Mountain huts, power-line crews and rescue teams need to move tools, food and spare parts to places with no road. A helicopter is too dear for 30 kg, and carrying it on foot takes half a day. They need a heavy-lift quadcopter drone that travels in a van, is made ready at the roadside by one person, and takes a standard container as it comes from the store.

The container is a Euro box, 300 mm long, 200 mm wide and 220 mm high. It must go in and out while the aircraft stands on its own feet, and must not shift in flight. The aircraft works outdoors in rain, dust, frost and summer heat, and lands on grass and gravel.

Between jobs it is stowed in the van with its propellers on. Nothing may have to be unplugged, and no loose parts may be left to lose.

A small maker will build it. Processes and suppliers are open.

| Need | Target or limit |
|---|---|
| Payload | 30 kg, in the Euro box above |
| Mass ready to fly, without load | 38.5 kg at most |
| Hover without load | 40 minutes |
| Hover with 30 kg | 10 minutes |
| Stowed size, propellers on | within 1.25 x 1.25 x 0.85 m high |
| Stowing and readying, lifting apart | one person, no tools, no hand force over 100 N |
| Weather | IP54, -20 to 60 °C |
| Volume | 150 a year |
| Cost of parts and assembly | 9,000 euros, without batteries |

## Design

## What the load asks of the rotors

With 30 kg aboard the limit is 68.5 kg, or 168 N a rotor. To climb and fight gusts I want twice that, so I choose a motor and propeller for 338 N at peak. The structure is sized for 370 N, a tenth more.

Hover time sets the propeller. Four 1220 mm discs have 4.68 m². At 38.5 kg the ideal power is 378^1.5 / √(2 × 1.225 × 4.68) = 2.2 kW, or 3.6 kW from the battery at 60% efficiency. Two packs of 51.8 V and 24 Ah hold 2,486 Wh: 41 minutes. Power goes as one over diameter, so 1000 mm propellers would give 34. A wheelbase of 2200 mm puts front and rear rotors 1370 mm apart, which leaves 150 mm between discs.

## Container, packs and arms compete for the middle

| Choice | Taken | Alternative | Why it loses |
|---|---|---|---|
| Container | in a cage behind the packs, loaded from above | centred under the packs | its floor would hang about 205 mm above ground instead of 275, and the box would have to enter between the legs |
| Stowing | folding arms | removable arms | four loose arms of about 4 kg, each with three leads to unplug |
| Fold pins | leaning 9° at the rear, 18° in front | upright | 728 mm arms on hinges some 570 mm apart would collide |
| Lock | toggle latch | threaded collar | slower, and its tightness depends on the user |

The cage costs balance: the loaded centre of mass lies an estimated 58 mm aft, and a rear rotor lifts 188 N against 159 N in front.

Leaning pins make the rear arms rise and the front arms drop as they fold. Halfway along the frame their axes then pass 144 mm apart. Rear tubes snap into rubber-lined clips. Front arms stop on a pin. Friction in the joint, 10 N m, bears an arm's weight but not the drive: half a g on its 4.1 kg, some 0.6 m out, makes 12 N m. So a webbing strap is kept wound on each rear leg. It is drawn by hand round leg and folded arm, and buckled.

## Keeping a folded joint stiff in flight

At 370 N the fold carries 370 × 0.728 = 269 N m. The halves bear on lands beside a 10 mm pin, so the latch doesn't carry this bending. It only resists turning about the pin. On a rear arm that is 269 × sin 9° = 42 N m, plus 17 N m of peak motor torque. A 2 kN pull, 40 mm from the pin, holds 80 N m.

The lever goes 5° past centre. A sprung plunger then drops into its hollow pivot, so it can't be shaken open. A set screw adjusts the pull.

One hinge serves all four arms, two of them upside down. It therefore has latch features above and below. The price aim decides this: 600 equal pieces a year instead of two handed variants of 300.

## From blade to frame

The motor gives 11.5 N m lasting and 17.5 N m peak. A rear rotor needs about 10 N m in loaded hover. At 65 rpm per volt it would run 3,370 rpm unloaded, above the 2,530 rpm needed, so no reducer is fitted.

A 6002 bearing takes the thrust; its axial limit is about 1.4 kN. A 6903 steadies the shaft above. Both have C4 clearance, because the aluminium housing squeezes them in frost.

The arm is a 50 x 46 mm carbon tube. Where it leaves its socket, 370 × 662 / 3,480 mm³ gives 70 MPa. The frame is 50 x 30 x 2 mm box tube. It is weakest in a cross beam, where a rivet hole lies below a cable hole. The moment there is at most 370 × 0.831 = 307 N m, or 86 MPa, about half of yield.

Each propeller blade turns on a sleeve, opens by spin and folds back along the arm. A rubber washer keeps it as laid.

## Rain outside, current inside

The covers only shed rain. A gasketed hood seals the distribution board, flight controller and radio. Each speed controller has its own sealed box on the arm, where a metal floor and the airflow cool it. The motors are open, and their housing drains below.

Loaded hover draws about 170 A, which is all that one pack can supply for long. The packs together allow 480 A for ten seconds, against a peak of 420 A. The arms have no fuses, because a blown one would bring a quadcopter down.

## Pieces at 150 a year

| Pieces | Material | Process | What it asks of the shape |
|---|---|---|---|
| Corner blocks, motor mounts, controller boxes | 6061 | milled | pockets with cutter radii |
| Hinges, latches, propeller hubs | 7075 | milled | slots with cutter radii |
| Motor bases and bells | 6061 | turned, milled | bearing seats in one chucking |
| Motor shafts | 42CrMo4 | turned | steps from one axis |
| Sleeves, barrels, washers | stainless 303 | turned | plain rings |
| Decks, cage sheets, battery tray | 5052, 2 mm | laser, bent | open corners, rivets |
| Beams | 6063 box tube | sawn, drilled | straight cuts |
| Landing hoops | 6061 tube, 30 x 2 | bent | bends in one plane |
| Cage rails | acetal | laser, tapped | flat profiles |
| Covers | ASA | moulded | 2.5 mm walls, 3° draft |
| Hood | PC-ABS V0 | moulded | notches open at the foot |
| Arm tubes, blades, stators, magnet rings | as supplied | bought | standard interfaces |

Cost also decides the cage: riveted sheet needs no press tool or welding jig.

## Threading, building and servicing

Two power wires and a signal lead run to each arm through the corner block, the hollow hinge and the tube. Slack coils in the tube pay out as the arm folds. At the controller the power leads end in ring lugs, so a motor or controller comes off without soldering.

The frame is bonded first and the decks are riveted on. The bolts through its joints also hold the cage and tray, so these go in next, then the landing gear. Arms are built aside, motors included, and hung on their pins. Boards and harnesses follow, then hood and covers. Propellers come after the motors have been run, and packs last. The packs lift out once two thumb screws and their plugs are undone.

Plain bars over packs and container would then be loose, and so would their four screws. A strap riveted to the right side beam goes round one screw's collar and keeps each bar. Its slack lets the bar lift 20 mm, enough to clear screw tips and pad, which reach 12 mm below it, and hang beside the beam. The screws have 3.5 mm necks in a short thread in the bar, so they stay in it when undone.

## Check against the brief

My mass estimate is frame 13.4, packs 10.6, arms 11.6, latches 0.2, rotors 3.5 and blades 1.4 kg: 40.7 kg.

| Target | Verdict |
|---|---|
| 30 kg payload | To be tested. On paper 4 × 338 = 1,352 N against 694 N of weight |
| Euro box | Met: 1 mm play on each side, held down by a foam pad squeezed 3 mm |
| 38.5 kg | Missed by about 2.2 kg; the frame and arms, 25 kg together, must shed it and what longer feet and the front arms' catches add, and where has to be worked out |
| 40 minutes | Missed: 3.9 kW at the real mass gives 38 minutes to empty packs and 32 to the landing charge of 15%. At 38.5 kg it would be 41 and 35: would the buyer take a shorter hover, or heavier packs and with them more than 38.5 kg? |
| 10 minutes loaded | 9.0 kW gives nearly 17 minutes to empty and 14 to the landing charge; to be tested, above all at -20 °C |
| Stowed size | Met: about 1.01 x 1.11 x 0.72 m |
| One person, no tools, 100 N | No tools needed; lever force estimated at 90 N, to be tested; the force to snap a rear arm into and out of its clip has still to be worked out and measured |
| Grass and gravel | Not shown: what a hard landing puts on hoops, leg sockets and corner blocks has to be worked out, then tried on both grounds |
| IP54 | To be tested |
| -20 to 60 °C | To be tested; joints use dry bushes, seals are EPDM |
| 150 a year | Met by the choice of processes; moulds are kept to covers, hood and small parts |
| 9,000 euros | Not costed: parts and assembly hours have to be priced before release; the common hinge and riveted cage serve it |

Weak spots: the mass, which also costs the flight time; the aft load; an unloaded hover of only 32 minutes once the landing charge is kept back; and front arms that only friction keeps folded if their straps are forgotten. In the van a sharp bend or hard braking can then overcome it, so these arms still need a catch that closes by itself. The flight controller lands the aircraft at 15% charge. That keeps back 373 Wh, or 2.5 minutes of loaded hover; whether it is enough, above all in frost, has to be tested. One side must be folded after the other, because folding both rear arms first makes the aircraft tip more easily on a slope. The feet must therefore reach further forward, far enough for any folding order; that length has to be worked out and adds mass.

Open points, none of them in the model below yet and all holding up release:

- Feet that reach further forward.
- Mass, and with it hover time.
- A self-closing catch for each folded front arm.

design.py (build123d, millimetres) builds the pieces and their assembly, and ends with product, the parts list, where each made piece names the folder of its shop programs. Part 1 of 4:

FILE: design.py
"""Heavy-lift folding quadcopter with a cargo cage. +y is forward, +x its right side."""

import math

from build123d import *


# ---- Skeleton
PAYLOAD_KG = 30
WHEELBASE, DIAGONAL = 2200, 38.5  # the diagonal's angle to the cross axis
ARM_Z, ARM_SWEEP, ARM_L = 480, 30, 728  # arm plane, angle to the cross axis, fold face to rotor axis
REAR_ROLL, REAR_FOLD = 9, 124  # the rear pins lean so that these arms rise as they fold
FRONT_ROLL, FRONT_FOLD = 18, 122  # the front arms drop and pass under them
CORNERS = [(1, 1), (-1, -1), (-1, 1), (1, -1)]
CORNER_NAMES = ["front right", "rear left", "front left", "rear right"]
ROTOR_POSE = [114, 115, 53, 53]
ROTOR_X = WHEELBASE / 2 * math.cos(math.radians(DIAGONAL))
ROTOR_Y = WHEELBASE / 2 * math.sin(math.radians(DIAGONAL))
ALONG_ARM = Vector(math.cos(math.radians(ARM_SWEEP)), math.sin(math.radians(ARM_SWEEP)))
FOLD_FACE = Vector(ROTOR_X, ROTOR_Y) - ALONG_ARM * ARM_L

# ---- Threads: pitch, tap drill, clearance hole
SINK = {4: 8, 6: 11}  # counterbores
PITCH = {3: 0.5, 4: 0.7, 5: 0.8, 6: 1, 8: 1.25}
TAP_DRILL = {3: 2.5, 4: 3.3, 5: 4.2, 6: 5, 8: 6.8}
CLEAR = {3: 3.4, 4: 4.5, 5: 5.5, 6: 6.6, 8: 9}
RIVET_D, RIVET_HOLE, RIVET_NUT_HOLE = 4, 4.1, 7
SHEET, BEND_R, LEAD_IN = 2, 2, 0.5

# ---- Frame: box tube 50 x 30 x 2 on four corner blocks
BEAM_X, BEAM_Y, BEAM_W, BEAM_H, BEAM_WALL = 175, 303, 30, 50, 2
BEAM_TOP, BEAM_BOTTOM, BAY_X = ARM_Z + BEAM_H / 2, ARM_Z - BEAM_H / 2, BEAM_X - BEAM_W / 2
BLOCK_H, BLOCK_FACE, BLOCK_IN, BLOCK_BACK, BLOCK_FRONT = 62, 66, 22, 32, 20
POCKET_X, POCKET_Y, POCKET_FLOOR, POCKET_R = (-17, 12.5), (-26, 18), 8, 8.5  # cable well
DRAIN_AT, DRAIN_D = (-8, -17), 6  # rain leaves the well beside the leg, before it reaches the beams
TONGUE_L, TONGUE_PLAY, TONGUE_BORE = 50, 0.3, 20
BOLT_Z = 16.5
TONGUE_BOLTS = [(12, BOLT_Z), (38, -BOLT_Z)]  # from the shoulder, above the arm plane
SIDE_END, CROSS_END = BEAM_Y - BLOCK_BACK, BEAM_X - BLOCK_IN
TRAY_BOLTS, CAGE_BOLTS = ([(side * (SIDE_END - s), z) for s, z in TONGUE_BOLTS] for side in (1, -1))
CROSS_BOLTS = [(side * (CROSS_END - s), z) for side in (1, -1) for s, z in TONGUE_BOLTS]
DECK_RIVETS = [-88, -30, 30, 88]
STAY_T, STAY_L, STAY_TOP, STAY_TOE, STAY_SCREWS, STAY_THREADS = 10, 90, 20, 14, [14, 82], {6: 12, 4: 10}  # two stays carry the nose deck
GROMMET_X, GROMMET_HOLE, GROMMET_BORE, GROMMET_D = 36, 25, 19, 31

# ---- Covers; both are drawn pointing to +y
COVER_WALL, COVER_DRAFT, DRAFT, GASKET_W, GASKET_T, GASKET_SQUEEZE = 2.5, 3, 1, 6.5, 3, 1.1
COVER_LEAN = math.tan(math.radians(COVER_DRAFT))
NOSE_FOOT, TAIL_FOOT, SKIRT_PLAY = BEAM_BOTTOM + GASKET_T - GASKET_SQUEEZE, 448, 0.5  # the nose stands on a gasket; the tail's skirt hangs round its deck, so that rain drips off
COVER_BACK, COVER_CORNER, COVER_EDGE, COVER_RIM, COVER_COVE = 272, 28, 14, 4, 6
NOSE_GAP, TAIL_GAP = 118, 150  # half the room between a cover's wings; the load box passes those of the tail
TAB_W, TAB_L, TAB_PLAY, NOSE_TAB = 14, 10, 0.2, 55  # the tail is lifted off by its tabs; those of the nose find their notches in the deck
HINGE_BAY, HINGE_BAY_TOP = [(151, 150), (151, 323.5), (212, 347), (240, 347), (240, 150)], 513  # the skirt runs up to the corner block, and is notched for it
NOSE_PLAN = [(189, 200), (189, 376), (158, 436), (85, 470)]
NOSE_SHOULDER, NOSE_SLOPE, NOSE_BLEND, NOSE_TOP, NOSE_WING, NOSE_APRON = (185, 525), 35, 12, 572, 233, 490  # where the shoulders begin, and how they lean in
HUMP_W, HUMP_END, HUMP_Z, HUMP_SLOPE, HUMP_CORNER, HUMP_EDGE = 84, 420, 594, 42, 14, 7
NOSE_MAST, MAST_BOSS, MAST_BOSS_Z = (160, 305), 26, 580
NOSE_POSTS = {(124, 339): 100, (84, 440): 100}  # places and lengths of its standoffs
PORT_AT, PORT_HOLE, PORT_D, PORT_BARB = (-148, 525), 12, 18, 14
TAIL_PLAN = [(186, 200), (186, 343), (168, 396), (26, 418)]
TAIL_SHOULDER, TAIL_SLOPE, TAIL_BLEND, TAIL_TOP, TAIL_APRON = 520, 24, 20, 547, 507
RAMP_FOOT, RAMP_SLOPE, RAMP_EDGE = (238, 513), 47, 10  # the wings run down to the side beams
VALLEY_W, VALLEY_Z, VALLEY_SLOPE, VALLEY_EDGE = 144, 521, 35, 8
LEDGE_PLAN, LEDGE_Z, LEDGE_SLOPE, LEDGE_EDGE = [(128, 200), (128, 312), (50, 380)], 530, 30, 6  # a step on each side of the valley
NICHES = [(0.52, 46, 5), (0.36, 11, 4.5)]  # a scallop in the corner and a flute in the end: how far along that side of the plan, radius, depth
TAIL_MAST = (126, 364)
TAIL_POSTS = {(144, 342): 80, (50, 395): 55}
BOSS_D, BOSS_H, INSERT_D, INSERT_L, POST_STUD = 11, 16, 5.6, 8, 6  # for heat-set inserts M4
MAST_D, MAST_L, MAST_STEM, MAST_HOLE = 24, 62, 9, 8.4
STATUS_W, STATUS_H, STATUS_Z, PANEL_W, PANEL_DEPTH = 36, 7, 478, 42, 0.6  # the lamp's slot, in a sunk panel
WHIP_AT, WHIP_D, WHIP_L = (203, 392), 8, 110
CAMERA_Y, CAMERA_W, CAMERA_Z, WINDOW_D, WINDOW_HOLE = 443, 24, 474, 20, 15

# ---- Cargo cage
CAGE_Y, CAGE_Z, CAGE_RIM = (-288, -57), 275, 447
CAGE_MID, CAGE_L, WALL_TOP = sum(CAGE_Y) / 2, CAGE_Y[1] - CAGE_Y[0], BEAM_TOP - 2
WINDOW_W, WINDOW_R, WINDOW_ROWS = 38, 5, [(308, 358), (383, 426)]
END_WINDOWS, SIDE_WINDOWS, MIDDLE_WINDOWS = [-105, -47, 47, 105], [-61, 0, 61], [(369, 390), (402, 426)]
FLOOR_LIP, FLOOR_RIVET_Z, END_RIVETS, SIDE_RIVETS = 24, 289, [-110, -13, 13, 110], [-70, 0, 70]
POST_W, POST_Z, POST_RIVET, POST_RIVET_Z = 25, (295, 445), 14, [315, 425]
LOAD_BOX, LOAD_PLAY, LOAD_PAD_T = (300, 200, 220), 1, 12  # a Euro container, held down by a padded bar
RAIL_T, RAIL_Z, RAIL_RAMP, END_RAIL_X, SIDE_RAIL_Y, RAIL_SCREW_Z = 8, (302, 368), 16, 13, 30.5, [311, 331, 351]
END_RAIL, SIDE_RAIL = (half - SHEET - box / 2 - LOAD_PLAY for half, box in ((CAGE_L / 2, LOAD_BOX[1]), (BAY_X, LOAD_BOX[0])))

# ---- Battery bay
PACK_W, PACK_L, PACK_H, PACK_X, PACK_Y, PACK_Z = 148, 276, 70, 77, 92, 432
PACK_FOOT, PACK_FOOT_Y, PACK_PLUG_Z, PACK_SOCKET = (104, 92, 4), 68, 478, (34, 16)
TRAY_Y, TRAY_LIP = (-52, 270), 22
BAR_W, BAR_T, PAD_T = 25, 8, 6
BAR_Y = [PACK_Y, CAGE_MID]  # one bar over the packs, one over the load
NECK_D, NECK_L, BAR_THREAD = 3.5, 13, 3  # the thumb screws' necks stand in a short thread, which keeps the screws in the bar
TETHER_W, TETHER_T, TETHER_HOLE, TETHER_SLACK, TETHER_Z = 20, 2, 10.5, 12, 472  # a strap from the right side beam to each bar, round a screw's collar and under its knob

# ---- Landing gear
LEG_D, LEG_WALL, LEG_SPLAY, LEG_TOP = 30, 2, 10, (180, 310)  # each leg leans outward both ways
LEG_Z, KNEE_Z, FOOT_Z, ARCH_Z = ARM_Z - BLOCK_H / 2, 150, 20, 120
HEEL_Y, TOE_Y, ARCH_Y, KNEE_BEND = 319, 188, 108, 150
LEG_BEND = 68  # the tightest that the tube bears
SPLAY = math.tan(math.radians(LEG_SPLAY))
LEG_LEAN = math.degrees(math.atan(SPLAY * math.sqrt(2)))
SOCKET_D, SOCKET_L, SOCKET_HEAD, SOCKET_BOLT, SOCKET_FLATS, SPOT_FACE = 39, 55, 20, 40, 36, 12
SOCKET_BORE, LEG_DOWEL, DOWEL_D, DOWEL_HOLE, DOWEL_SEAT = LEG_D + 0.2, 12, 5, 4.98, 5.2
SLEEVE_D, SLEEVE_BORE, SLEEVE_L, SLEEVE_GRIP, SLEEVE_FLARE, SLEEVE_Y = 46, LEG_D - 0.8, 100, 48, 7, 246
BRACE_D, BRACE_WALL, BRACE_Z, BRACE_END = 16, 1.5, 224, 21
BRACE_TILT = math.degrees(math.asin(SPLAY / math.sqrt(1 + 2 * SPLAY**2)))
CLAMP_D, CLAMP_H, CLAMP_W, CLAMP_FACE, CLAMP_BOSS, CLAMP_REACH, SLIT = 37, 44, 24, 31, 22, 52, 1.5
CLAMP_SCREWS = [(20.5, 16), (23, -15)]

# ---- Clips for the folded rear arms
CLIP_Y, CLIP_T, CLIP_BORE, CLIP_D, CLIP_STEM, CLIP_LIP, LINER_MOUTH = 148, 10, 62, 76, 20, 17, 46
CLIP_THREAD, CLIP_SPACER, SPACER_HOLE = 10, 8, 8.2  # spacers keep the screws from crushing the beam
CLIP_MOUTH = 5  # it opens the way that its arm comes

# ---- Straps for the folded front arms, kept wound on the rear legs
ARM_STRAP_W, ARM_STRAP_D, ARM_STRAP_Z, ARM_BUCKLE = 25, 42, 365, (10, 28)

# ---- Folding joint; x along the arm from the fold face, +y to the pin
HINGE_T, HINGE_H, HINGE_BORE, HINGE_PILOT, PILOT_L, HINGE_PCD, HINGE_SINK = 18, 60, 28, 34, 3, 50, 8
PIN_Y, PIN_D, LUG_R, FORK_GAP, FORK_LEAD_IN, BUSH_D, BUSH_L = 40, 10, 11, 42, 1.5, 12, 15
DRAG_D, DRAG_T, DRAG_SQUEEZE = 21, 2.5, 0.4  # a squeezed washer on each side of the lug: 10 N m, where an arm's weight asks 8
LUG_H = FORK_GAP - 2 * (DRAG_T - DRAG_SQUEEZE)
LAND_Y, FACE_RELIEF = 14, 0.5  # the halves bear on two lands by the pin; the upper land and the pin carry the peak thrust's 240 N m
BASE_SIDE, BASE_CORNER, LUG_FOOT, LUG_HEEL, LUG_ROOT = -29, 12, 24, 3, 6.5
FLANGE_T, SOCKET_H, COLLAR_D, COLLAR_W, COLLAR_L, COLLAR_FLAT, SLEEVE_OD, ARM_SOCKET_L, TUBE_START = 12, 61, 57, 58, 44, 14, 54, 66, 6
TOOTH_R, STOP_D, STOP_R = 16.5, 6, 14.2  # a front arm's fold ends where the tooth of its lug meets a pin in the fork
GUIDE_BORE, GUIDE_L, GUIDE_MOUTH, GUIDE_WALL, GUIDE_RIM = 17, 12, 4.5, 1.6, 0.6  # the harness crosses the fold in a conduit of 15.8, between two bell mouths

# ---- Arm lock: a flat toggle latch across the top of the fold. Places are x along the arm and z up
LATCH_TOP, LATCH_W, LATCH_PLAY, HANDLE_END, HANDLE_T, HEEL_X = 42.5, 30, 0.2, -44, 4, -16
PIVOT_AT, LINK_AT, PULL_Z = (4, 37), (-7, 36.5), 35  # shut, it lies 5 degrees past centre; its 2 kN hold 80 N m, where a rear arm asks 56, and take 90 N on the handle
HORN_W, HORN_UNDER, HORN_TAIL, HORN_THROAT, KEEPER_X, KEEPER_TOP = 12, 31, 33.5, 4.1, (12, 24), 38  # above and below, as two of the hinges are upside down
LINK_PLATE, LINK_WALL, LINK_PIN, LINK_PIN_HOLE, LOCK_SCREW, LOCK_SCREW_L = 4.5, (25, 35), 5, 5.05, 5, 10
BARREL_D, BARREL_HOLE, BARREL_BORE, PIN_PRESS = 6, 6.1, 3.5, 0.02  # barrel, link pin and stop pin are pressed in
PLUNGER_D, PLUNGER_PITCH, PLUNGER_THREAD, PLUNGER_PIN, PLUNGER_TRAVEL = 6, 0.75, 4, 3, 4  # it drops from the link into the hollow barrel only when the latch is shut
LEVER_OPEN, LINK_OPEN, LEVER_FREE, LINK_FREE = 105, 92, 20, 40  # their stops, and what lets the keeper pass
LEVER_SLOT, LINK_SLOT = HORN_W + 2 * LATCH_PLAY, LATCH_W - 2 * LINK_PLATE
LEVER_W, PIVOT_EYE, LINK_EYE = LINK_SLOT - 2 * LATCH_PLAY, LATCH_TOP - PIVOT_AT[1], LATCH_TOP - LINK_AT[1]

# ---- Arm tube, carbon 50 x 46, with a bonded insert in each end
TUBE_D, TUBE_BORE, BOND = 50, 46, 0.2
INSERT_BORES, INSERT_STEP, INSERT_LENGTH, INSERT_SCREWS = (37, 43), 38, 80, [10, 32]
INSERT_FLANGE, INDEX_D, INDEX_R, INDEX_L = 1.7, 2.5, 20.7, 4  # it stops on the tube's end, and the bonding jig's pin clocks it
HARNESS_X, HARNESS_HOLE, HARNESS_GROMMET = -172, 20, (17, 23, 9)  # where the leads rise into the controller box

# ---- Pod; origin on the tube's axis under the rotor
MOUNT_X, MOUNT_W, MOUNT_TOP, MOUNT_PLATE, MOUNT_SPAN, MOUNT_BOTTOM, MOUNT_FOOT = 42, 58, 30, 7, 86, -37, 42
MOUNT_SCREW_X, MOUNT_SCREW_Z, MOTOR_FOOT, MOTOR_PILOT = 24, -31, (36, 70), 44
MOUNT_BORE, MOUNT_LIP, LIP_BORE = TUBE_D + 0.1, 1.6, 47  # the tube slides in up to the lip
FLUTE_X, FLUTE_W, FLUTE_DEPTH, FLUTE_TOP = [-26, -4, 19.4], 12, 1.5, 17
BOX_X, BOX_W, BOX_Z, BOX_FLOOR, BOX_WALL, BOX_UNDER, BOX_R = (-190, -64), 72, (15, 53), 29.2, 3, 26, 6
STRAP_X, STRAP_L, STRAP_WALL, STRAP_SCREW, STRAP_EAR = [-89, -134], 20, 2.5, 31.5, (4, 14)
LID_T, FIN_H, FIN_T, FIN_COUNT, FIN_PITCH, LID_SCREW = 2, 4, 2, 7, 7.5, 5
SEAL_T, LID_STOP_D, LID_STOP_H = 2, 5, 1.4  # the lid seats on four posts, which leave the foam 30% squeezed
ESC_X, ESC_W, ESC_WING_X, ESC_NOTCH, ESC_CORNER, ESC_SCREW_Y, BOARD_T = (-160, -74), 64, -186.5, 26, 6, 27, 1.6
ESC_Z, LEDGE_W, ESC_PAD, PAD_W = 30, 7, 1, 46  # the board lies on four ledges and squeezes its pad by a fifth
PHASE_Y, PHASE_Z, PHASE_D, PHASE_HOLE, PHASE_GROMMET = [-13, 0, 13], 36, 4.5, 9, 11.5  # the holes pass a ring lug
LENS_D, LENS_L, LENS_WALL, LENS_FLANGE, LENS_TAB, LENS_SCREW, LAMP_D = 49, 30, 2, 54, 28, (8, -32), 44.4
LENS_ROUND, LENS_RINGS, LENS_RIDGE = 16, [8, 16], 0.8

# ---- Motor: outer rotor, stator 111 x 28, 36 slots, 42 poles
BASE_D, BASE_FOOT, BASE_KNEE, BASE_RIM, BASE_FLOOR, BASE_WALL, BASE_WELL = 118, 98, 45, 54, 38, 2.5, 96  # the well opens into the vents, so that rain runs out
STATOR_SEAT, STATOR_HUB, STATOR_BORE, STATOR_PCD, STATOR_WEB = 62, 62, 44, 53, 6
STATOR_D, STATOR_Z, STATOR_YOKE, SLOTS, POLES, AIR_GAP, MAGNET_T, RING_D = 111, (57, 85), 74, 36, 42, 0.5, 1.5, 119
VENT_R, VENT_W, VENTS, VENT_ARC = 50.5, 10, 6, 26
LOWER_BORE, LOWER_D, LOWER_W, LOWER_Z = 15, 32, 9, 37  # 6002: it takes the thrust both ways
UPPER_BORE, UPPER_D, UPPER_W, UPPER_Z = 17, 30, 7, 74  # 6903
SEAT_PRESS, JOURNAL_PLAY = 0.02, 0.02  # only the outer rings are pressed
OUTER_RING_BORE, LOWER_RING_D, UPPER_RING_D = 22, 20.4, 21.2
TOWER_TOP, TOWER_LIP, TOWER_WAY, CIRCLIP_D, CIRCLIP_T = 83, 27, 30.2, 33.7, 1.2  # DIN 472
BELL_D, BELL_Z, BELL_CEILING, BELL_TOP, BELL_CROWN, BELL_SHOULDER, RING_Z = 122, 56, 93, 97, 102, 90, (57, 85)
SPOKES, BELL_VENT_R, BELL_VENT_W, BELL_VENT_ARC, BELL_BAND, BELL_SINK = 6, 38, 18, 18, 0.8, 9
SHAFT_FLANGE, SHAFT_FLANGE_Z, SHAFT_PILOT, SHAFT_TOP, HUB_PCD = 42, 86, 16, 103, 32
WASHER_D, WASHER_T, SHAFT_THREAD = 20, 3, 16

# ---- Propeller, 48 x 17.5 inch
PROP_D, PIVOT_X, BLADE_Z, ROOT_D, ROOT_T, BLADE_FOLD = 1220, 40, 116, 34, 12, 113
BLADE_BUSH, BLADE_FLANGE, BUSH_T, DAMPER_T, DAMPER_SQUEEZE = (12, 14), 20, 1, 2, 0.4  # a rubber washer under each root keeps the blade as laid
SLIP_T = 0.5  # the root turns on a PTFE washer over the rubber, so that the spin pulls the blade straight
BLADES_OUT = (6, 20)  # stowed blades point this far off a rear and a front arm
HUB_W, HUB_POST, HUB_RELIEF, HUB_PLATE_T = 44, 34, 1.5, 5
HUB_SEAT, HUB_TOP = BLADE_Z - ROOT_T / 2 - SLIP_T - DAMPER_T + DAMPER_SQUEEZE, BLADE_Z + ROOT_T / 2 + BUSH_T
BLADE_EDGE, BLADE_CONE, CONE_START = 0.9, 12, 32  # land on both edges; the tip's rise, by which the spin takes bending off the root
BLADE_ROWS = [  # from the pivot: place, chord, leading edge, pitch angle, thickness, camber
    (8, 24, 12, 0, 10, 0), (32, 27, 13.5, 0, 10, 0), (58, 44, 17, 14, 9.4, 1), (88, 77, 23, 21, 9, 2.5), (125, 97, 27, 21, 9, 3.5),
    (175, 100, 29, 18, 8.6, 4), (240, 93, 28, 14, 7.8, 4), (310, 83, 25, 11.5, 6.8, 3.5), (380, 72, 21, 9.5, 5.8, 3),
    (450, 60, 16, 8, 4.8, 2.5), (505, 49, 11, 7.5, 3.9, 2), (545, 37, 5, 7, 3, 1.5), (PROP_D / 2 - PIVOT_X, 18, -6, 7, 1.8, 0.5)]

# ---- Electronics
PDB_W, PDB_L, PDB_T, PDB_Y, PDB_HOLES, PDB_POST, PLATE_POST = 150, 92, 2, 378, (138, 80), 8, 40
PDB_Z = BEAM_BOTTOM + PDB_POST
PLATE_Z = PDB_Z + PDB_T + PLATE_POST
OUTLET_X, OUTLET_Y, OUTLET_PINS, OUTLET_HOLE, OUTLET, OUTLET_BACK, PLUG_L = 52, 17, 18, 5, (31, 15.5, 30), 4, 18  # AS150U: its pins and its case
OUTLET_Z = PDB_Z + PDB_T + OUTLET[1] / 2
TERMINAL_X, TERMINAL_Y, TERMINAL_ROWS, TERMINAL_PITCH, TERMINAL_HOLE = (22, 39), -24, 5, 2.54, 1.5  # press-fit screw terminals M6
SIGNAL_PLUG, CONTROLLER_PLUG, TAIL_PLUG, DATA_PLUG = (36, 9), (-36, 21), (-36, 33), (10, -4)
ESC_POWER, ESC_SIGNAL, ESC_LAMP, ESC_PHASE_X = (-154, 6), (-149, 21), (-149, -17.5), -82.5
CONTROLLER, CONTROLLER_Y, RADIO, RADIO_X, RECEIVER, RECEIVER_Y = (46, 84, 30), PDB_Y + 4, (36, 60, 16), 46, (72, 48, 20), 362
WIRE_D, PACK_WIRE_D, PACK_PAIR, SIGNAL_D, THIN_D, DATA_D, COAX_D = 5.2, 6.3, 8, 4.5, 4, 3, 2.8  # 10 AWG, 8 AWG; six, four and two cores; RG316
DATA_RISE, LUG_Z = 6, 4  # a pack's data lead over its power leads; a wire over the board that its lug is screwed to

# ---- Hood that shuts board, controller and radio in; the leads pass slit foam seals in its notches
HOOD_W, HOOD_Y, HOOD_TOP, HOOD_WALL, HOOD_R, HOOD_EDGE = 212, (322, 431), 542, 2, 9, 3.2
EAR_OUT, EAR_Y, EAR_D, EAR_H, EAR_RIB = 7.5, 43.5, 9.6, 9, 1.6  # four ears stand outside its gasket, beside the side seals
BREATHER_AT, BREATHER_HOLE, BREATHER_D, BREATHER_T = (-40, PDB_Y, HOOD_TOP), 8, 14, 0.3  # a vent in its roof lets the barometer feel the outside air
ENTRY_T, ENTRY_TAPER, ENTRY_SQUEEZE, ENTRY_GRIP, SIDE_ENTRY, REAR_ENTRY, LEAD_Z = 5, 2, 1.5, 0.2, (82, 498), (104, 492), 488  # width and top

UP, DOWN = (Align.CENTER, Align.CENTER, Align.MIN), (Align.CENTER, Align.CENTER, Align.MAX)


# ================================================================ Places


def facing(at, way):
    """A place whose z points that way."""
    return Plane(origin=at, z_dir=way).location


def arm_place(k):
    """On the fold face of arm k, x along the arm, z up."""
    sx, sy = CORNERS[k]
    yaw = math.degrees(math.atan2(sy * ALONG_ARM.Y, sx * ALONG_ARM.X))
    return Location((sx * FOLD_FACE.X, sy * FOLD_FACE.Y, ARM_Z), (0, 0, yaw))


def hinge_roll(k):
    """One hinge serves all four arms: it is turned about the arm until its pin lies toward the middle."""
    return [180 + FRONT_ROLL, 180 - REAR_ROLL, -FRONT_ROLL, REAR_ROLL][k]


def hinge_place(k):
    return arm_place(k) * Rot(hinge_roll(k), 0, 0)


def pod_place(k):
    return arm_place(k) * Pos(ARM_L, 0, 0)


def rotor_place(k):
    return Location(pod_place(k).position, (0, 0, ROTOR_POSE[k]))


def fold_angle(k):
    return FRONT_FOLD if CORNERS[k][1] > 0 else REAR_FOLD


def folded_tube(k, y):
    """Where the axis of folded arm k crosses that y: x, z."""
    folded = Plane(hinge_place(k) * Pos(0, PIN_Y) * Rot(0, 0, fold_angle(k)) * Pos(0, -PIN_Y))
    point = folded.origin + folded.x_dir * ((y - folded.origin.Y) / folded.x_dir.Y)
    return round(point.X, 1), round(point.Z, 1)


def leg_point(sx, sy, z):
    """The axis of a leg at that height."""
    return Vector(sx * (LEG_TOP[0] + SPLAY * (LEG_Z - z)), sy * (LEG_TOP[1] + SPLAY * (LEG_Z - z)), z)


def leg_plane(sx, sy, z, toward):
    """On a leg, z up along it, x as near to 'toward' as it can be."""
    up = Vector(-sx * SPLAY, -sy * SPLAY, 1).normalized()
    return Plane(leg_point(sx, sy, z), x_dir=Vector(toward) - up * up.dot(Vector(toward)), z_dir=up)


def socket_plane(sx, sy):
    return leg_plane(sx, sy, LEG_Z, (sx, sy, 0))


CLIP_AT = folded_tube(3, CLIP_Y)


# ================================================================ Features


def tapped(size, depth):
    """A blind tapped hole at each current location; the drill runs on for three pitches."""
    Cylinder(size / 2, depth, align=DOWN, mode=Mode.SUBTRACT)
    Cylinder(TAP_DRILL[size] / 2, depth + 3 * PITCH[size], align=DOWN, mode=Mode.SUBTRACT)


def bored(diameter, depth, lead_in=0):
    """A plain hole at each current location, with a chamfered mouth if it takes a fit."""
    Cylinder(diameter / 2, depth, align=DOWN, mode=Mode.SUBTRACT)
    if lead_in:
        Cone(diameter / 2, diameter / 2 + lead_in, lead_in, align=DOWN, mode=Mode.SUBTRACT)


def both_sides(half):
    """The outline whose right half these points are, anticlockwise."""
    return [*half, *((-x, y) for x, y in reversed(half))]


def outline(points, radius=0):
    """A polygon with rounded corners; one radius, or one for each corner."""
    radii = radius if isinstance(radius, list) else [radius] * len(points)
    if sum(a[0] * b[1] - b[0] * a[1] for a, b in zip(points, [*points[1:], points[0]])) < 0:
        points, radii = points[::-1], radii[::-1]
    with BuildSketch() as shape:
        Polygon(*points, align=None)
        for point, r in zip(points, radii):
            if r:
                fillet(shape.vertices().sort_by_distance((*point, 0))[0], r)
    return shape.sketch


def turned(profile):
    """The solid that a profile of (radius, z) sweeps about z."""
    with BuildPart() as solid:
        with BuildSketch(Plane.XZ):
            add(outline(profile))
        revolve(axis=Axis.Z)
    return solid.part


def arc_slots(radius, width, arc, count):
    """Curved slots with round ends in a ring, the first across +x."""
    with BuildSketch() as slots:
        for k in range(count):
            with BuildLine(mode=Mode.PRIVATE) as middle:
                CenterArc((0, 0), radius, k * 360 / count - arc / 2, arc)
            SlotArc(middle.edges()[0], width)
    return slots.sketch


def pan(width, length, side_height, end_height):
    """A sheet with four flanges bent up and open corners; outside sizes, underside on z = 0."""
    edge = BEND_R + SHEET
    with BuildPart() as sheet:
        for plane, span, run, high in ((Plane.XZ, width, length, side_height), (Plane.YZ, length, width, end_height)):
            with BuildSketch(plane):
                add(outline(both_sides([(span / 2, 0), (span / 2, high)]), [edge, 0, 0, edge]))
                add(outline(both_sides([(span / 2 - SHEET, SHEET), (span / 2 - SHEET, high)]), [BEND_R, 0, 0, BEND_R]), mode=Mode.SUBTRACT)
            extrude(amount=run / 2 - edge, both=True)
    return sheet.part


# ================================================================ Frame

BLOCK_SEAT = FOLD_FACE - ALONG_ARM * HINGE_T - Vector(BEAM_X, BEAM_Y)
BLOCK_LEG = Vector(LEG_TOP[0] - BEAM_X, LEG_TOP[1] - BEAM_Y)
BLOCK_DOWEL = BLOCK_LEG - Vector(1, 1).normalized() * LEG_DOWEL


def corner_block(roll, left=False):
    """Joins two beams, a hinge and a leg; origin where the beams' axes cross. The hinge's screws are set round by its roll."""
    across = Vector(-ALONG_ARM.Y, ALONG_ARM.X)
    seat = Plane(BLOCK_SEAT, x_dir=across, z_dir=ALONG_ARM)
    near, far = BLOCK_SEAT - across * (BLOCK_FACE / 2), BLOCK_SEAT + across * (BLOCK_FACE / 2)
    heel = near - ALONG_ARM * ((near.Y + BLOCK_BACK) / ALONG_ARM.Y)
    tongues = [Plane((0, -BLOCK_BACK, 0), x_dir=(1, 0, 0), z_dir=(0, -1, 0)), Plane((-BLOCK_IN, 0, 0), x_dir=(0, -1, 0), z_dir=(-1, 0, 0))]
    with BuildPart() as block:
        with BuildSketch():
            add(outline([(near.X, near.Y), (far.X, far.Y), (-BLOCK_IN, BLOCK_FRONT), (-BLOCK_IN, -BLOCK_BACK), (heel.X, heel.Y)], [0, 0, 3, 3, 3]))
        extrude(amount=BLOCK_H / 2, both=True)
        for shoulder, wall in zip(tongues, (BLOCK_BACK + POCKET_Y[0], BLOCK_IN + POCKET_X[0])):
            with BuildSketch(shoulder):
                RectangleRounded(BEAM_W - 2 * BEAM_WALL - TONGUE_PLAY, BEAM_H - 2 * BEAM_WALL - TONGUE_PLAY, 2)
            extrude(amount=TONGUE_L)
            chamfer(block.faces().sort_by(Axis(shoulder.origin, shoulder.z_dir))[-1].edges(), 2 * LEAD_IN)
            with Locations(shoulder.offset(TONGUE_L)):
                bored(TONGUE_BORE, TONGUE_L + wall + POCKET_R)  # cable way
            with Locations(*(shoulder.location * Location((0, z, s), (0, 90, 0)) for s, z in TONGUE_BOLTS)):
                Cylinder(CLEAR[6] / 2, BEAM_W, mode=Mode.SUBTRACT)
        with BuildSketch(Plane.XY.offset(BLOCK_H / 2)):
            add(outline([(x, y) for x, ys in zip(POCKET_X, (POCKET_Y, POCKET_Y[::-1])) for y in ys], POCKET_R))
        extrude(amount=POCKET_FLOOR - BLOCK_H, mode=Mode.SUBTRACT)
        with Locations(seat):
            bored(HINGE_BORE, 46)
            bored(HINGE_PILOT, PILOT_L + 0.5, LEAD_IN)
            with PolarLocations(HINGE_PCD / 2, 4, 45 + roll):
                tapped(6, 13)
        with Locations(facing(BLOCK_LEG - Vector(0, 0, BLOCK_H / 2), (0, 0, -1))):
            bored(CLEAR[8], POCKET_FLOOR)
        with Locations(facing(BLOCK_DOWEL - Vector(0, 0, BLOCK_H / 2), (0, 0, -1))):
            bored(DOWEL_SEAT, POCKET_FLOOR)
        with Locations(facing((*DRAIN_AT, -BLOCK_H / 2), (0, 0, -1))):
            bored(DRAIN_D, POCKET_FLOOR)
        if left:
            mirror(about=Plane.YZ, mode=Mode.REPLACE)
    return block.part


def make_corner_block_front_right():
    return corner_block(FRONT_ROLL)


def make_corner_block_front_left():
    return corner_block(FRONT_ROLL, left=True)


def make_corner_block_rear_left():
    return corner_block(-REAR_ROLL)


def make_corner_block_rear_right():
    return corner_block(-REAR_ROLL, left=True)


def beam_section():
    with BuildSketch() as section:
        RectangleRounded(BEAM_W, BEAM_H, BEAM_WALL)
        Rectangle(BEAM_W - 2 * BEAM_WALL, BEAM_H - 2 * BEAM_WALL, mode=Mode.SUBTRACT)
    return section.sketch


CLIP_SCREWS = [(CLIP_Y, z) for z in (-BOLT_Z, BOLT_Z)]


def make_side_beam():
    with BuildPart() as beam:
        with BuildSketch(Plane.XZ):
            add(beam_section())
        extrude(amount=SIDE_END, both=True)
        with BuildSketch(Plane.YZ):
            with Locations(*TRAY_BOLTS, *CAGE_BOLTS):
                Circle(CLEAR[6] / 2)
            with Locations(*CLIP_SCREWS):
                Circle(SPACER_HOLE / 2)
        extrude(amount=BEAM_W, both=True, mode=Mode.SUBTRACT)
        with Locations(*((0, y, BEAM_H / 2) for y in BAR_Y)):
            bored(RIVET_NUT_HOLE, BEAM_WALL)  # M5 rivet nuts of the bars
        with Locations(*(facing((BEAM_W / 2, y, TETHER_Z - ARM_Z), (1, 0, 0)) for y in BAR_Y)):
            bored(RIVET_HOLE, BEAM_WALL)  # for the bars' tethers; only the right beam uses these, but both beams are alike
    return beam.part


def make_cross_beam():
    with BuildPart() as beam:
        with BuildSketch(Plane.YZ):
            add(beam_section())
        extrude(amount=CROSS_END, both=True)
        with BuildSketch(Plane.XZ):
            with Locations(*CROSS_BOLTS):
                Circle(CLEAR[6] / 2)
            with GridLocations(2 * GROMMET_X, 0, 2, 1):
                Circle(GROMMET_HOLE / 2)
        extrude(amount=BEAM_W, both=True, mode=Mode.SUBTRACT)
        with Locations(*(facing((x, 0, -BEAM_H / 2), (0, 0, -1)) for x in DECK_RIVETS)):
            bored(RIVET_HOLE, BEAM_WALL)
    return beam.part


def make_deck_stay():
    """Drawn flat: x forward from the cross beam, y up from the deck. The upper frame bolt screws into it."""
    top, rim = BEAM_H - 2, 6
    with BuildPart() as stay:
        with BuildSketch():
            add(outline([(0, 0), (STAY_L, 0), (STAY_L, STAY_TOE), (STAY_TOP, top), (0, top)], [0, 0, 3, 6, 0]))
            add(outline([(STAY_TOP, rim), (STAY_L - STAY_TOP + rim, rim), (STAY_L - STAY_TOP + rim, STAY_TOE), (STAY_TOP, top - rim - 1)], 3), mode=Mode.SUBTRACT)
        extrude(amount=STAY_T / 2, both=True)
        with Locations(facing((0, BEAM_H / 2 + BOLT_Z, 0), (-1, 0, 0))):
            tapped(6, STAY_THREADS[6])
        with Locations(*(facing((x, 0, 0), (0, -1, 0)) for x in STAY_SCREWS)):
            tapped(4, STAY_THREADS[4])
    return stay.part


def make_rear_arm_clip():
    """A C for the folded tube on a stem that is screwed to the side beam; origin on the beam's outer face, x outward, y up."""
    x, y, root = CLIP_AT[0] - BEAM_X - BEAM_W / 2, CLIP_AT[1] - ARM_Z, BEAM_H / 2 - 2
    front = (x - CLIP_D / 2 * 0.4, y - CLIP_D / 2 * 0.8)  # where the stem runs into the ring
    with BuildPart() as clip:
        with BuildSketch() as plan:
            head = [(x + CLIP_D / 2, y + CLIP_D / 2), (x - CLIP_D / 2 + 2, y + CLIP_D / 2)]
            add(outline([(0, -root), (CLIP_STEM, -root), (CLIP_STEM, root - 20), front, (x, y), *head, (0, root)], [0, 6, 12, 0, 0, 0, 5, 0]))
            with Locations((x, y)):
                Circle(CLIP_D / 2)
            fillet(plan.vertices().sort_by_distance((*front, 0))[0], 6)
            with Locations(Location((x, y), CLIP_MOUTH)):
                SlotCenterPoint((CLIP_D / 2, 0), (0, 0), CLIP_BORE, mode=Mode.SUBTRACT)
                with Locations((CLIP_LIP, 0)):
                    Rectangle(CLIP_D, CLIP_D + 2, align=(Align.MIN, Align.CENTER), mode=Mode.SUBTRACT)
        extrude(amount=CLIP_T / 2, both=True)
        with Locations(*(facing((0, z, 0), (-1, 0, 0)) for z in (-BOLT_Z, BOLT_Z))):
            tapped(5, CLIP_THREAD)
    return clip.part


def make_clip_liner():
    """Rubber; the tube snaps past its lips."""
    with BuildPart() as liner:
        with BuildSketch():
            Circle(CLIP_BORE / 2)
            Rectangle(CLIP_LIP, CLIP_BORE, align=(Align.MIN, Align.CENTER))
            Circle(TUBE_D / 2, mode=Mode.SUBTRACT)
            half = [(0, LINER_MOUTH / 2), (CLIP_LIP - 6, LINER_MOUTH / 2), (CLIP_LIP, CLIP_BORE / 2 - 3), (CLIP_LIP, CLIP_D), (CLIP_D, CLIP_D)]
            add(outline([*half, *((x, -y) for x, y in reversed(half))]), mode=Mode.SUBTRACT)
        extrude(amount=CLIP_T / 2, both=True)
    return liner.part


# ================================================================ Covers and decks


def drawn_in(points, by):
    """The corners of an anticlockwise polygon whose sides lie that much further in."""
    corners = [Vector(point) for point in points]
    inward = [(b - a).normalized().rotate(Axis.Z, 90) for a, b in zip(corners, [*corners[1:], corners[0]])]
    return [tuple(corner + (u + v) * (by / (1 + u.dot(v))))[:2] for corner, u, v in zip(corners, [inward[-1], *inward], inward)]


def cover_plan(half, inset):
    return outline(drawn_in(both_sides(half), inset), [0, *[COVER_CORNER - inset] * (2 * len(half) - 2), 0])


def hinge_bays(grow):
    with BuildSketch() as bays:
        add(outline(drawn_in(HINGE_BAY[::-1], -grow)))
        mirror(about=Plane.YZ)
    return bays.sketch


def mound(half, corner, top, high, lean, edge, inset):
    """Narrows upward to that plan, and has its top edge rounded; with inset, its faces lie that much further in."""
    spread = (high * math.sin(math.radians(lean)) - inset) / math.cos(math.radians(lean))
    with BuildPart() as solid:
        with BuildSketch(Plane.XY.offset(top - high)):
            add(outline(drawn_in(both_sides(half), -spread), corner + spread))
        extrude(amount=high - inset, taper=lean)
        fillet(solid.edges().group_by(Axis.Z)[-1], edge - inset)
    return solid.part


def basin(half, floor, lean, inset):
    """A mound upside down, which is sunk into the tail's top."""
    return mound(half, COVER_CORNER, -floor, TAIL_TOP + 5 - floor, lean, COVER_COVE, -inset).mirror(Plane.XY)


def mast_boss(inset):
    r, high = MAST_BOSS / 2 - inset, MAST_BOSS_Z - NOSE_SHOULDER[1] - 5
    with BuildPart() as boss:
        with Locations((*NOSE_MAST, MAST_BOSS_Z - inset)):
            Cone(r + high * COVER_LEAN, r + inset * COVER_LEAN, high - inset, rotation=(0, 0, 180), align=DOWN)
        fillet(boss.edges().group_by(Axis.Z)[-1], COVER_RIM - inset)
        mirror(about=Plane.YZ)
    return boss.part


def wedge(foot, lean, inset):
    """What a slope takes off: it rises from a foot (across, height) and leans toward the lower figures."""
    across, rise = foot[0] - inset / math.cos(math.radians(lean)), math.tan(math.radians(lean))
    return outline([(across + 50 * rise, foot[1] - 50), (across + 50 * rise, foot[1] + 60), (across - 60 * rise, foot[1] + 60)])


def seams(body, foot):
    """The edges that the last feature left on a cover's skin."""
    return body.edges(Select.NEW).filter_by(lambda edge: edge.center().Z > foot + 1 and edge.center().Y > NOSE_PLAN[0][1] + 1)


def recess(half, radii, foot, inset):
    """What a cover leaves free between its two wings and behind them."""
    with BuildPart() as free:
        with BuildSketch(Plane.XY.offset(foot)):
            add(outline(both_sides([(x + inset, y + inset) for x, y in half]), [*radii, *radii[::-1]]))
        extrude(amount=HUMP_Z + 1 - foot, taper=-COVER_DRAFT)
    return free.part


def nose_body(inset=0):
    """The nose's outside, or with inset the room in it: sloping shoulders, a hump, two mast bosses and two wings."""
    with BuildPart() as body:
        with BuildSketch(Plane.XY.offset(NOSE_FOOT)):
            add(cover_plan(NOSE_PLAN, inset))
        extrude(amount=NOSE_TOP - inset - NOSE_FOOT, taper=COVER_DRAFT)
        fillet(body.edges().group_by(Axis.Z)[-1].filter_by(lambda edge: edge.center().Y > COVER_BACK), COVER_EDGE - inset)
        with BuildSketch(Plane.XZ):
            add(wedge(NOSE_SHOULDER, NOSE_SLOPE, inset))
            mirror(about=Plane.YZ)
        extrude(amount=-NOSE_PLAN[-1][1], mode=Mode.SUBTRACT)
        fillet(seams(body, NOSE_FOOT), NOSE_BLEND - inset)
        add(mound([(HUMP_W / 2, NOSE_WING + 15), (HUMP_W / 2, HUMP_END)], HUMP_CORNER, HUMP_Z, HUMP_Z - NOSE_TOP + 4, HUMP_SLOPE, HUMP_EDGE, inset))
        fillet(seams(body, NOSE_FOOT), COVER_COVE + inset)
        add(mast_boss(inset))
        fillet(seams(body, NOSE_FOOT), COVER_COVE / 2 + inset)
        add(recess([(250, 150), (250, NOSE_WING), (NOSE_GAP, NOSE_WING), (NOSE_GAP, COVER_BACK)], [0, 0, COVER_EDGE - inset, COVER_COVE / 2 + inset], NOSE_FOOT, inset), mode=Mode.SUBTRACT)
        fillet(seams(body, NOSE_FOOT), COVER_RIM - inset)
    return body.part


def niches():
    """Centre and radius of the scallop and of the flute on the right of the tail's plan."""
    found = []
    for start, end, (share, radius, depth) in zip(TAIL_PLAN[1:], TAIL_PLAN[2:], NICHES):
        side = Vector(end) - Vector(start)
        found.append((Vector(start) + side * share + Vector(side.Y, -side.X).normalized() * (radius - depth), radius))
    return found


def tail_body(inset=0):
    """The tail's outside, or with inset the room in it: a bowed, fluted skirt, and a stepped valley between two shoulders that run down in ramps."""
    high, knee = TAIL_TOP - TAIL_FOOT, TAIL_SHOULDER - inset * math.tan(math.radians(TAIL_SLOPE + COVER_DRAFT) / 2)
    with BuildPart() as body:
        with BuildSketch(Plane.XY.offset(TAIL_FOOT)):
            add(cover_plan(TAIL_PLAN, inset))
        extrude(amount=knee - TAIL_FOOT, taper=COVER_DRAFT)
        extrude(body.faces().sort_by(Axis.Z)[-1], amount=TAIL_TOP - inset - knee, taper=TAIL_SLOPE)
        for z, radius in ((knee, TAIL_BLEND), (TAIL_TOP - inset, COVER_EDGE)):
            fillet(body.edges().filter_by_position(Axis.Z, z - 0.01, z + 0.01).filter_by(lambda edge: edge.center().Y > COVER_BACK), radius - inset)
        with BuildSketch(Plane((0, 0, 0), x_dir=(0, -1, 0), z_dir=(-1, 0, 0))):
            add(wedge((-RAMP_FOOT[0], RAMP_FOOT[1]), RAMP_SLOPE, inset))
        extrude(amount=250, both=True, mode=Mode.SUBTRACT)
        fillet(seams(body, TAIL_FOOT), RAMP_EDGE - inset)
        add(basin([(VALLEY_W / 2, 150), (VALLEY_W / 2, 470)], VALLEY_Z, VALLEY_SLOPE, inset), mode=Mode.SUBTRACT)
        fillet(seams(body, TAIL_FOOT), VALLEY_EDGE - inset)
        add(basin(LEDGE_PLAN, LEDGE_Z, LEDGE_SLOPE, inset), mode=Mode.SUBTRACT)
        fillet(seams(body, TAIL_FOOT), LEDGE_EDGE - inset)
        add(recess([(TAIL_GAP, 150), (TAIL_GAP, COVER_BACK)], [0, COVER_COVE / 2 + inset], TAIL_FOOT, inset), mode=Mode.SUBTRACT)
        fillet(seams(body, TAIL_FOOT), COVER_RIM - inset)
        with BuildPart(mode=Mode.SUBTRACT):
            for centre, radius in niches():
                with Locations(centre + Vector(0, 0, TAIL_FOOT)):
                    Cone(radius + inset, radius + inset + high * COVER_LEAN, high, align=UP)
            mirror(about=Plane.YZ)
        fillet(seams(body, TAIL_FOOT), COVER_RIM - inset)
    return body.part


def tail_plan(inset):
    with BuildSketch() as plan:
        add(cover_plan(TAIL_PLAN, inset))
        for centre, radius in niches():
            with Locations(*both_sides([(centre.X, centre.Y)])):
                Circle(radius + inset, mode=Mode.SUBTRACT)
    return plan.sketch


def tabs(outside, inside, at, width):
    """Two stretches of the skirt that lies between those plans."""
    with BuildSketch() as plan:
        add(outside)
        add(inside, mode=Mode.SUBTRACT)
        with Locations(at):
            Rectangle(width, 3 * TAB_W, mode=Mode.INTERSECT)
        mirror(about=Plane.YZ)
    return plan.sketch


def nose_tabs(play=0):
    """With play, their notches."""
    return tabs(cover_plan(NOSE_PLAN, -play), cover_plan(NOSE_PLAN, COVER_WALL + play), (NOSE_TAB, NOSE_PLAN[-1][1]), TAB_W + 2 * play)


def tail_tabs():
    """One under each flute."""
    centre, radius = niches()[-1]
    inward = (Vector(TAIL_PLAN[-1]) - Vector(TAIL_PLAN[-2])).normalized().rotate(Axis.Z, 90)
    return tabs(tail_plan(0), tail_plan(COVER_WALL), Location(centre + inward * radius, Vector(0, -1).get_signed_angle(inward, Vector(0, 0, 1))), TAB_W)


def post_tops(posts):
    return [(side * x, y, BEAM_BOTTOM + length) for side in (1, -1) for (x, y), length in posts.items()]


def frame_room(foot, apron):
    """What a cover leaves to the frame: a bay for each corner block and, between them, all that lies under its apron."""
    with BuildPart() as room:
        with BuildSketch(Plane.XY.offset(foot)):
            add(hinge_bays((HINGE_BAY_TOP - foot) * COVER_LEAN))
        extrude(amount=HINGE_BAY_TOP - foot, dir=(0, 0, 1), taper=COVER_DRAFT)
        with Locations((0, BEAM_Y, foot)):
            Box(2 * BEAM_X, BEAM_Y - HINGE_BAY[0][1], apron - foot, align=(Align.CENTER, Align.MAX, Align.MIN))
    return room.part


def cover(body, foot, skirt_tabs, apron, posts, mast):
    """The shell, with bosses for its standoffs under the roof and a hole for its mast."""
    with BuildPart() as shell:
        add(body())
        with BuildPart(mode=Mode.SUBTRACT):
            add(body(COVER_WALL))
            with Locations(*post_tops(posts)):
                add(turned([(INSERT_D / 2, 0), (BOSS_D / 2, 0), (BOSS_D / 2 + 0.2, BOSS_H), (INSERT_D / 2 - 0.1, BOSS_H)]), mode=Mode.SUBTRACT)
        with Locations(mast):
            bored(MAST_HOLE, COVER_WALL + 1)
        add(frame_room(foot, apron), mode=Mode.SUBTRACT)
        extrude(Pos(0, 0, foot) * skirt_tabs, amount=TAB_L, dir=(0, 0, -1))
    return shell.part


def on_wall(x, y, z, way, foot):
    """On a cover's drafted wall that looks that way along y; y is that of its foot."""
    return Plane((x, y - way * (z - foot) * COVER_LEAN, z), x_dir=(-way, 0, 0), z_dir=(0, way, COVER_LEAN)).location


PORT = on_wall(PORT_AT[0], NOSE_WING, PORT_AT[1], -1, NOSE_FOOT)
WINDOW, STATUS = on_wall(0, NOSE_PLAN[-1][1], CAMERA_Z, 1, NOSE_FOOT), on_wall(0, TAIL_PLAN[-1][1], STATUS_Z, 1, TAIL_FOOT)


def camera_opening():
    with BuildPart() as opening:
        with Locations(facing(WINDOW.position - Vector(0, 2 * COVER_WALL, 0), (0, 1, 0))):
            Cylinder(WINDOW_HOLE / 2, 4 * COVER_WALL, align=UP)
    return opening.part


def nose_moulding():
    with BuildPart() as nose:
        add(cover(nose_body, NOSE_FOOT, nose_tabs(), NOSE_APRON, NOSE_POSTS, (*NOSE_MAST, MAST_BOSS_Z)))
        add(camera_opening(), mode=Mode.SUBTRACT)
        with BuildSketch(Plane.YZ):  # notches for the whips' leads
            with Locations((WHIP_AT[1] - 12, NOSE_FOOT)):
                add(outline(both_sides([(3, 0), (2, 18)]), [0, 1.5, 1.5, 0]))
        extrude(amount=250, both=True, mode=Mode.SUBTRACT)
    return nose.part


def make_nose_cover():
    with BuildPart() as nose:
        add(nose_moulding())
        with Locations(PORT * Pos(0, 0, 1)):
            bored(PORT_HOLE, COVER_WALL + 2)
    return nose.part


def status_opening():
    with BuildPart() as opening:
        with BuildSketch(Plane(STATUS * Pos(0, 0, -PANEL_DEPTH))):
            add(outline(both_sides([(PANEL_W / 2, TAIL_FOOT - STATUS_Z - 2), (PANEL_W / 2, STATUS_H)]), [0, STATUS_H, STATUS_H, 0]))
        extrude(amount=2 * COVER_WALL, dir=(0, 1, 0))
        with BuildSketch(Plane(STATUS.position, x_dir=(1, 0, 0), z_dir=(0, -1, 0))):
            SlotOverall(STATUS_W + 0.6, STATUS_H + 0.6)
        extrude(amount=1.5 * COVER_WALL, both=True)
    return opening.part


def make_tail_cover():
    with BuildPart() as tail:
        add(cover(tail_body, TAIL_FOOT, tail_tabs(), TAIL_APRON, TAIL_POSTS, (*TAIL_MAST, TAIL_TOP)))
        add(status_opening(), mode=Mode.SUBTRACT)
    return tail.part


def make_nose_gasket():
    with BuildPart() as strip:
        with BuildSketch():
            add(cover_plan(NOSE_PLAN, 0))
            add(cover_plan(NOSE_PLAN, GASKET_W), mode=Mode.SUBTRACT)
            add(nose_tabs(TAB_PLAY), mode=Mode.SUBTRACT)
            add(hinge_bays(2), mode=Mode.SUBTRACT)
            Rectangle(500, 2 * BEAM_Y, mode=Mode.SUBTRACT)
        extrude(amount=GASKET_T)
    return strip.part


def deck(plan, posts):
    """A floor under a cover, riveted under the cross beam."""
    with BuildSketch() as sheet:
        add(plan)
        add(hinge_bays(0), mode=Mode.SUBTRACT)
        Rectangle(500, 2 * BEAM_Y - BEAM_W + 2, mode=Mode.SUBTRACT)
        with Locations(*((x, BEAM_Y) for x in DECK_RIVETS)):
            Circle(RIVET_HOLE / 2, mode=Mode.SUBTRACT)
        with Locations(*both_sides(list(posts))):
            Circle(CLEAR[4] / 2, mode=Mode.SUBTRACT)
    return sheet.sketch


PDB_POSTS = [(a * PDB_HOLES[0] / 2, PDB_Y + b * PDB_HOLES[1] / 2) for a in (1, -1) for b in (1, -1)]
CAMERA_SCREWS = [(side * (CAMERA_W / 2 - 4), CAMERA_Y) for side in (1, -1)]
HOOD_SCREWS = both_sides([(HOOD_W / 2 + EAR_OUT, PDB_Y + side * EAR_Y) for side in (-1, 1)])
STAY_X, STAY_Y = CROSS_BOLTS[0][0], BEAM_Y + BEAM_W / 2
STAY_FEET = both_sides([(STAY_X, STAY_Y + s) for s in STAY_SCREWS])

def make_nose_deck():
    with BuildPart() as sheet:
        with BuildSketch():
            add(deck(cover_plan(NOSE_PLAN, 0), NOSE_POSTS))
            add(nose_tabs(TAB_PLAY), mode=Mode.SUBTRACT)
            with Locations(*both_sides([(WHIP_AT[0] - 20, WHIP_AT[1])])):  # an ear for each whip
                SlotCenterToCenter(40, 18)
        extrude(amount=SHEET)
        for size, places in ((6, both_sides([WHIP_AT])), (4, [*HOOD_SCREWS, *STAY_FEET]), (3, [*PDB_POSTS, *CAMERA_SCREWS])):
            with Locations(*((x, y, SHEET) for x, y in places)):
                bored(CLEAR[size], SHEET)
    return sheet.part


def make_tail_deck():
    with BuildPart() as sheet:
        extrude(deck(tail_plan(COVER_WALL + SKIRT_PLAY + (BEAM_BOTTOM - TAIL_FOOT) * COVER_LEAN), TAIL_POSTS), amount=SHEET, dir=(0, 0, 1))
    return sheet.part


def make_controller_plate():
    with BuildPart() as plate:
        with BuildSketch():
            RectangleRounded(PDB_W, PDB_L, 6)
            with GridLocations(*PDB_HOLES, 2, 2):
                Circle(CLEAR[3] / 2, mode=Mode.SUBTRACT)
            with Locations((-RADIO_X, 0)):
                RectangleRounded(*RADIO[:2], 6, mode=Mode.SUBTRACT)  # leads come up here
        extrude(amount=SHEET)
    return plate.part


def hood_plan(inset):
    with BuildSketch() as plan:
        with Locations((0, sum(HOOD_Y) / 2)):
            RectangleRounded(HOOD_W - 2 * inset, HOOD_Y[1] - HOOD_Y[0] - 2 * inset, HOOD_R - inset)
    return plan.sketch


def entry_outline(size, less=0):
    """A seal that stands on the hood's gasket or, less its squeeze, the notch for it; y is the height above the floor."""
    width, top = size
    return outline(both_sides([(width / 2 - less, BEAM_BOTTOM + (0 if less else GASKET_T)), (width / 2 - ENTRY_TAPER - less, top - less)]), [0, 4, 4, 0])


ENTRY_IN = (GASKET_W + HOOD_WALL - ENTRY_T) / 2  # a seal stands at the gasket's inner edge, as the wall leans in
SIDE_ENTRIES = [Plane((side * (HOOD_W / 2 - ENTRY_IN), PDB_Y, 0), x_dir=(0, 1, 0), z_dir=(1, 0, 0)) for side in (1, -1)]
REAR_ENTRY_AT = Plane.XZ.offset(-HOOD_Y[0] - ENTRY_IN)


def hood_body(inset=0):
    """The hood's outside, or with inset the room in it."""
    with BuildPart() as body:
        with BuildSketch(Plane.XY.offset(NOSE_FOOT)):
            add(hood_plan(inset))
        extrude(amount=HOOD_TOP - inset - NOSE_FOOT, taper=COVER_DRAFT)
        fillet(body.edges().group_by(Axis.Z)[-1], HOOD_EDGE - inset)
    return body.part


def hood_outside():
    with BuildPart() as whole:
        add(hood_body())
        with Locations(*((x, y, NOSE_FOOT) for x, y in HOOD_SCREWS)):
            Cone(EAR_D / 2, EAR_D / 2 - EAR_H * math.tan(math.radians(DRAFT)), EAR_H, rotation=(0, 0, 90), align=UP)
        with BuildSketch(Plane.XY.offset(NOSE_FOOT)):
            with Locations(*((x - math.copysign(EAR_OUT / 2 + 1, x), y) for x, y in HOOD_SCREWS)):
                Rectangle(EAR_OUT, EAR_RIB + 0.3)
        extrude(amount=EAR_H - 1, taper=DRAFT)
    return whole.part


def make_avionics_hood():
    """Stands on its four ears, which leave the gasket squeezed by a third."""
    with BuildPart() as box:
        add(hood_outside())
        add(hood_body(HOOD_WALL), mode=Mode.SUBTRACT)
        for plane, size in (*((plane, SIDE_ENTRY) for plane in SIDE_ENTRIES), (REAR_ENTRY_AT, REAR_ENTRY)):
            with BuildSketch(plane):
                add(entry_outline(size, ENTRY_SQUEEZE))
            extrude(amount=ENTRY_T / 2, both=True, mode=Mode.SUBTRACT)
        with Locations(*(facing((x, y, BEAM_BOTTOM), (0, 0, -1)) for x, y in HOOD_SCREWS)):
            Cylinder(EAR_D / 2, NOSE_FOOT - BEAM_BOTTOM, align=DOWN)
            Cone(INSERT_D / 2 - 0.05, INSERT_D / 2, INSERT_L, align=DOWN, mode=Mode.SUBTRACT)
            bored(CLEAR[4], EAR_H + GASKET_T)
        with Locations(BREATHER_AT):
            bored(BREATHER_HOLE, HOOD_WALL)
    return box.part


def make_hood_gasket():
    with BuildPart() as ring:
        with BuildSketch():
            add(hood_plan((HOOD_WALL - GASKET_W) / 2))
            add(hood_plan((HOOD_WALL + GASKET_W) / 2), mode=Mode.SUBTRACT)
        extrude(amount=GASKET_T)
    return ring.part


def entry_seal(size, holes):
    """Foam, drawn flat. A knife cut runs from the edge to each hole, so that the leads go in with their ends on; the cuts are not drawn"""
    with BuildPart() as seal:
        with BuildSketch():
            add(entry_outline(size))
            for x, y, lead in holes:
                with Locations((x, y)):
                    Circle((lead - ENTRY_GRIP) / 2, mode=Mode.SUBTRACT)
        extrude(amount=ENTRY_T / 2, both=True)
    return seal.part


def make_side_seal():
    power = [(a * OUTLET_Y + b * OUTLET_PINS / 2, OUTLET_Z, WIRE_D) for a in (1, -1) for b in (1, -1)]
    return entry_seal(SIDE_ENTRY, [*power, (OUTLET_Y, LEAD_Z, SIGNAL_D), (-OUTLET_Y, LEAD_Z, SIGNAL_D), (0, LEAD_Z, COAX_D), (TAIL_PLUG[1], LEAD_Z, THIN_D)])


def make_rear_seal():
    power = [(a * GROMMET_X + b * PACK_PAIR / 2, ARM_Z, PACK_WIRE_D) for a in (1, -1) for b in (1, -1)]
    return entry_seal(REAR_ENTRY, [*power, *((a * GROMMET_X, ARM_Z + DATA_RISE, DATA_D) for a in (1, -1))])


# ================================================================ Cargo cage and battery bay


def windows(columns, rows, width=WINDOW_W):
    with BuildSketch() as lattice:
        for low, high in rows:
            with Locations(*((x, (low + high) / 2) for x in columns)):
                RectangleRounded(width, high - low, WINDOW_R)
    return lattice.sketch


END_POST_RIVETS = [(side * (BAY_X + SHEET - POST_RIVET), z) for side in (1, -1) for z in POST_RIVET_Z]
SIDE_POST_RIVETS = [(side * (CAGE_L / 2 + SHEET - POST_RIVET), z) for side in (1, -1) for z in POST_RIVET_Z]
END_WALL_RIVETS = [*END_POST_RIVETS, *((x, FLOOR_RIVET_Z) for x in END_RIVETS)]
SIDE_WALL_RIVETS = [*SIDE_POST_RIVETS, *((y, FLOOR_RIVET_Z) for y in SIDE_RIVETS)]
END_RAIL_SCREWS, SIDE_RAIL_SCREWS = (both_sides([(s, z) for z in RAIL_SCREW_Z]) for s in (END_RAIL_X, SIDE_RAIL_Y))


def make_cage_end_wall():
    """Drawn flat; y is the height above the floor."""
    with BuildPart() as wall:
        with BuildSketch():
            add(outline(both_sides([(BAY_X, CAGE_Z), (BAY_X, CAGE_RIM), (CROSS_END - 2, CAGE_RIM), (CROSS_END - 2, WALL_TOP)]), 2))
            add(windows(END_WINDOWS, WINDOW_ROWS), mode=Mode.SUBTRACT)
            add(windows([0], MIDDLE_WINDOWS, 30), mode=Mode.SUBTRACT)
            for size, places in ((RIVET_HOLE, END_WALL_RIVETS), (CLEAR[4], END_RAIL_SCREWS), (CLEAR[6], [(x, ARM_Z + z) for x, z in CROSS_BOLTS])):
                with Locations(*places):
                    Circle(size / 2, mode=Mode.SUBTRACT)
        extrude(amount=SHEET)
    return wall.part


def make_cage_side_wall():
    """Drawn flat; x runs forward from the cage's middle, y is the height above the floor."""
    end, notch = CAGE_L / 2 - SHEET - 0.5, -SIDE_END + 2 - CAGE_MID
    with BuildPart() as wall:
        with BuildSketch():
            add(outline([(-end, CAGE_Z), (end, CAGE_Z), (end, WALL_TOP), (notch, WALL_TOP), (notch, CAGE_RIM), (-end, CAGE_RIM)], 2))
            add(windows(SIDE_WINDOWS, WINDOW_ROWS), mode=Mode.SUBTRACT)
            for size, places in ((RIVET_HOLE, SIDE_WALL_RIVETS), (CLEAR[4], SIDE_RAIL_SCREWS), (CLEAR[6], [(y - CAGE_MID, ARM_Z + z) for y, z in CAGE_BOLTS])):
                with Locations(*places):
                    Circle(size / 2, mode=Mode.SUBTRACT)
        extrude(amount=SHEET)
    return wall.part


FLOOR_SIZE = (2 * (BAY_X - SHEET), CAGE_L - 2 * SHEET, FLOOR_LIP, FLOOR_LIP)


def make_cage_floor():
    with BuildPart() as floor:
        add(pan(*FLOOR_SIZE))
        with BuildSketch():
            with GridLocations(58, 66, 5, 3):
                RectangleRounded(30, WINDOW_W, WINDOW_R)
        extrude(amount=SHEET, mode=Mode.SUBTRACT)
        for plane, rivets in ((Plane.XZ, END_RIVETS), (Plane.YZ, SIDE_RIVETS)):
            with BuildSketch(plane):
                with Locations(*((s, FLOOR_RIVET_Z - CAGE_Z) for s in rivets)):
                    Circle(RIVET_HOLE / 2)
            extrude(amount=BAY_X, both=True, mode=Mode.SUBTRACT)
    return floor.part


def make_cage_post():
    """Angle 25 x 25 x 2; origin on its outer corner."""
    with BuildPart() as post:
        with BuildSketch(Plane.XY.offset(POST_Z[0])):
            add(outline([(0, 0), (POST_W, 0), (POST_W, SHEET), (SHEET, SHEET), (SHEET, POST_W), (0, POST_W)]))
        extrude(amount=POST_Z[1] - POST_Z[0])
        for z in POST_RIVET_Z:
            with Locations(facing((POST_RIVET, 0, z), (0, -1, 0)), facing((0, POST_RIVET, z), (-1, 0, 0))):
                bored(RIVET_HOLE, SHEET)
    return post.part
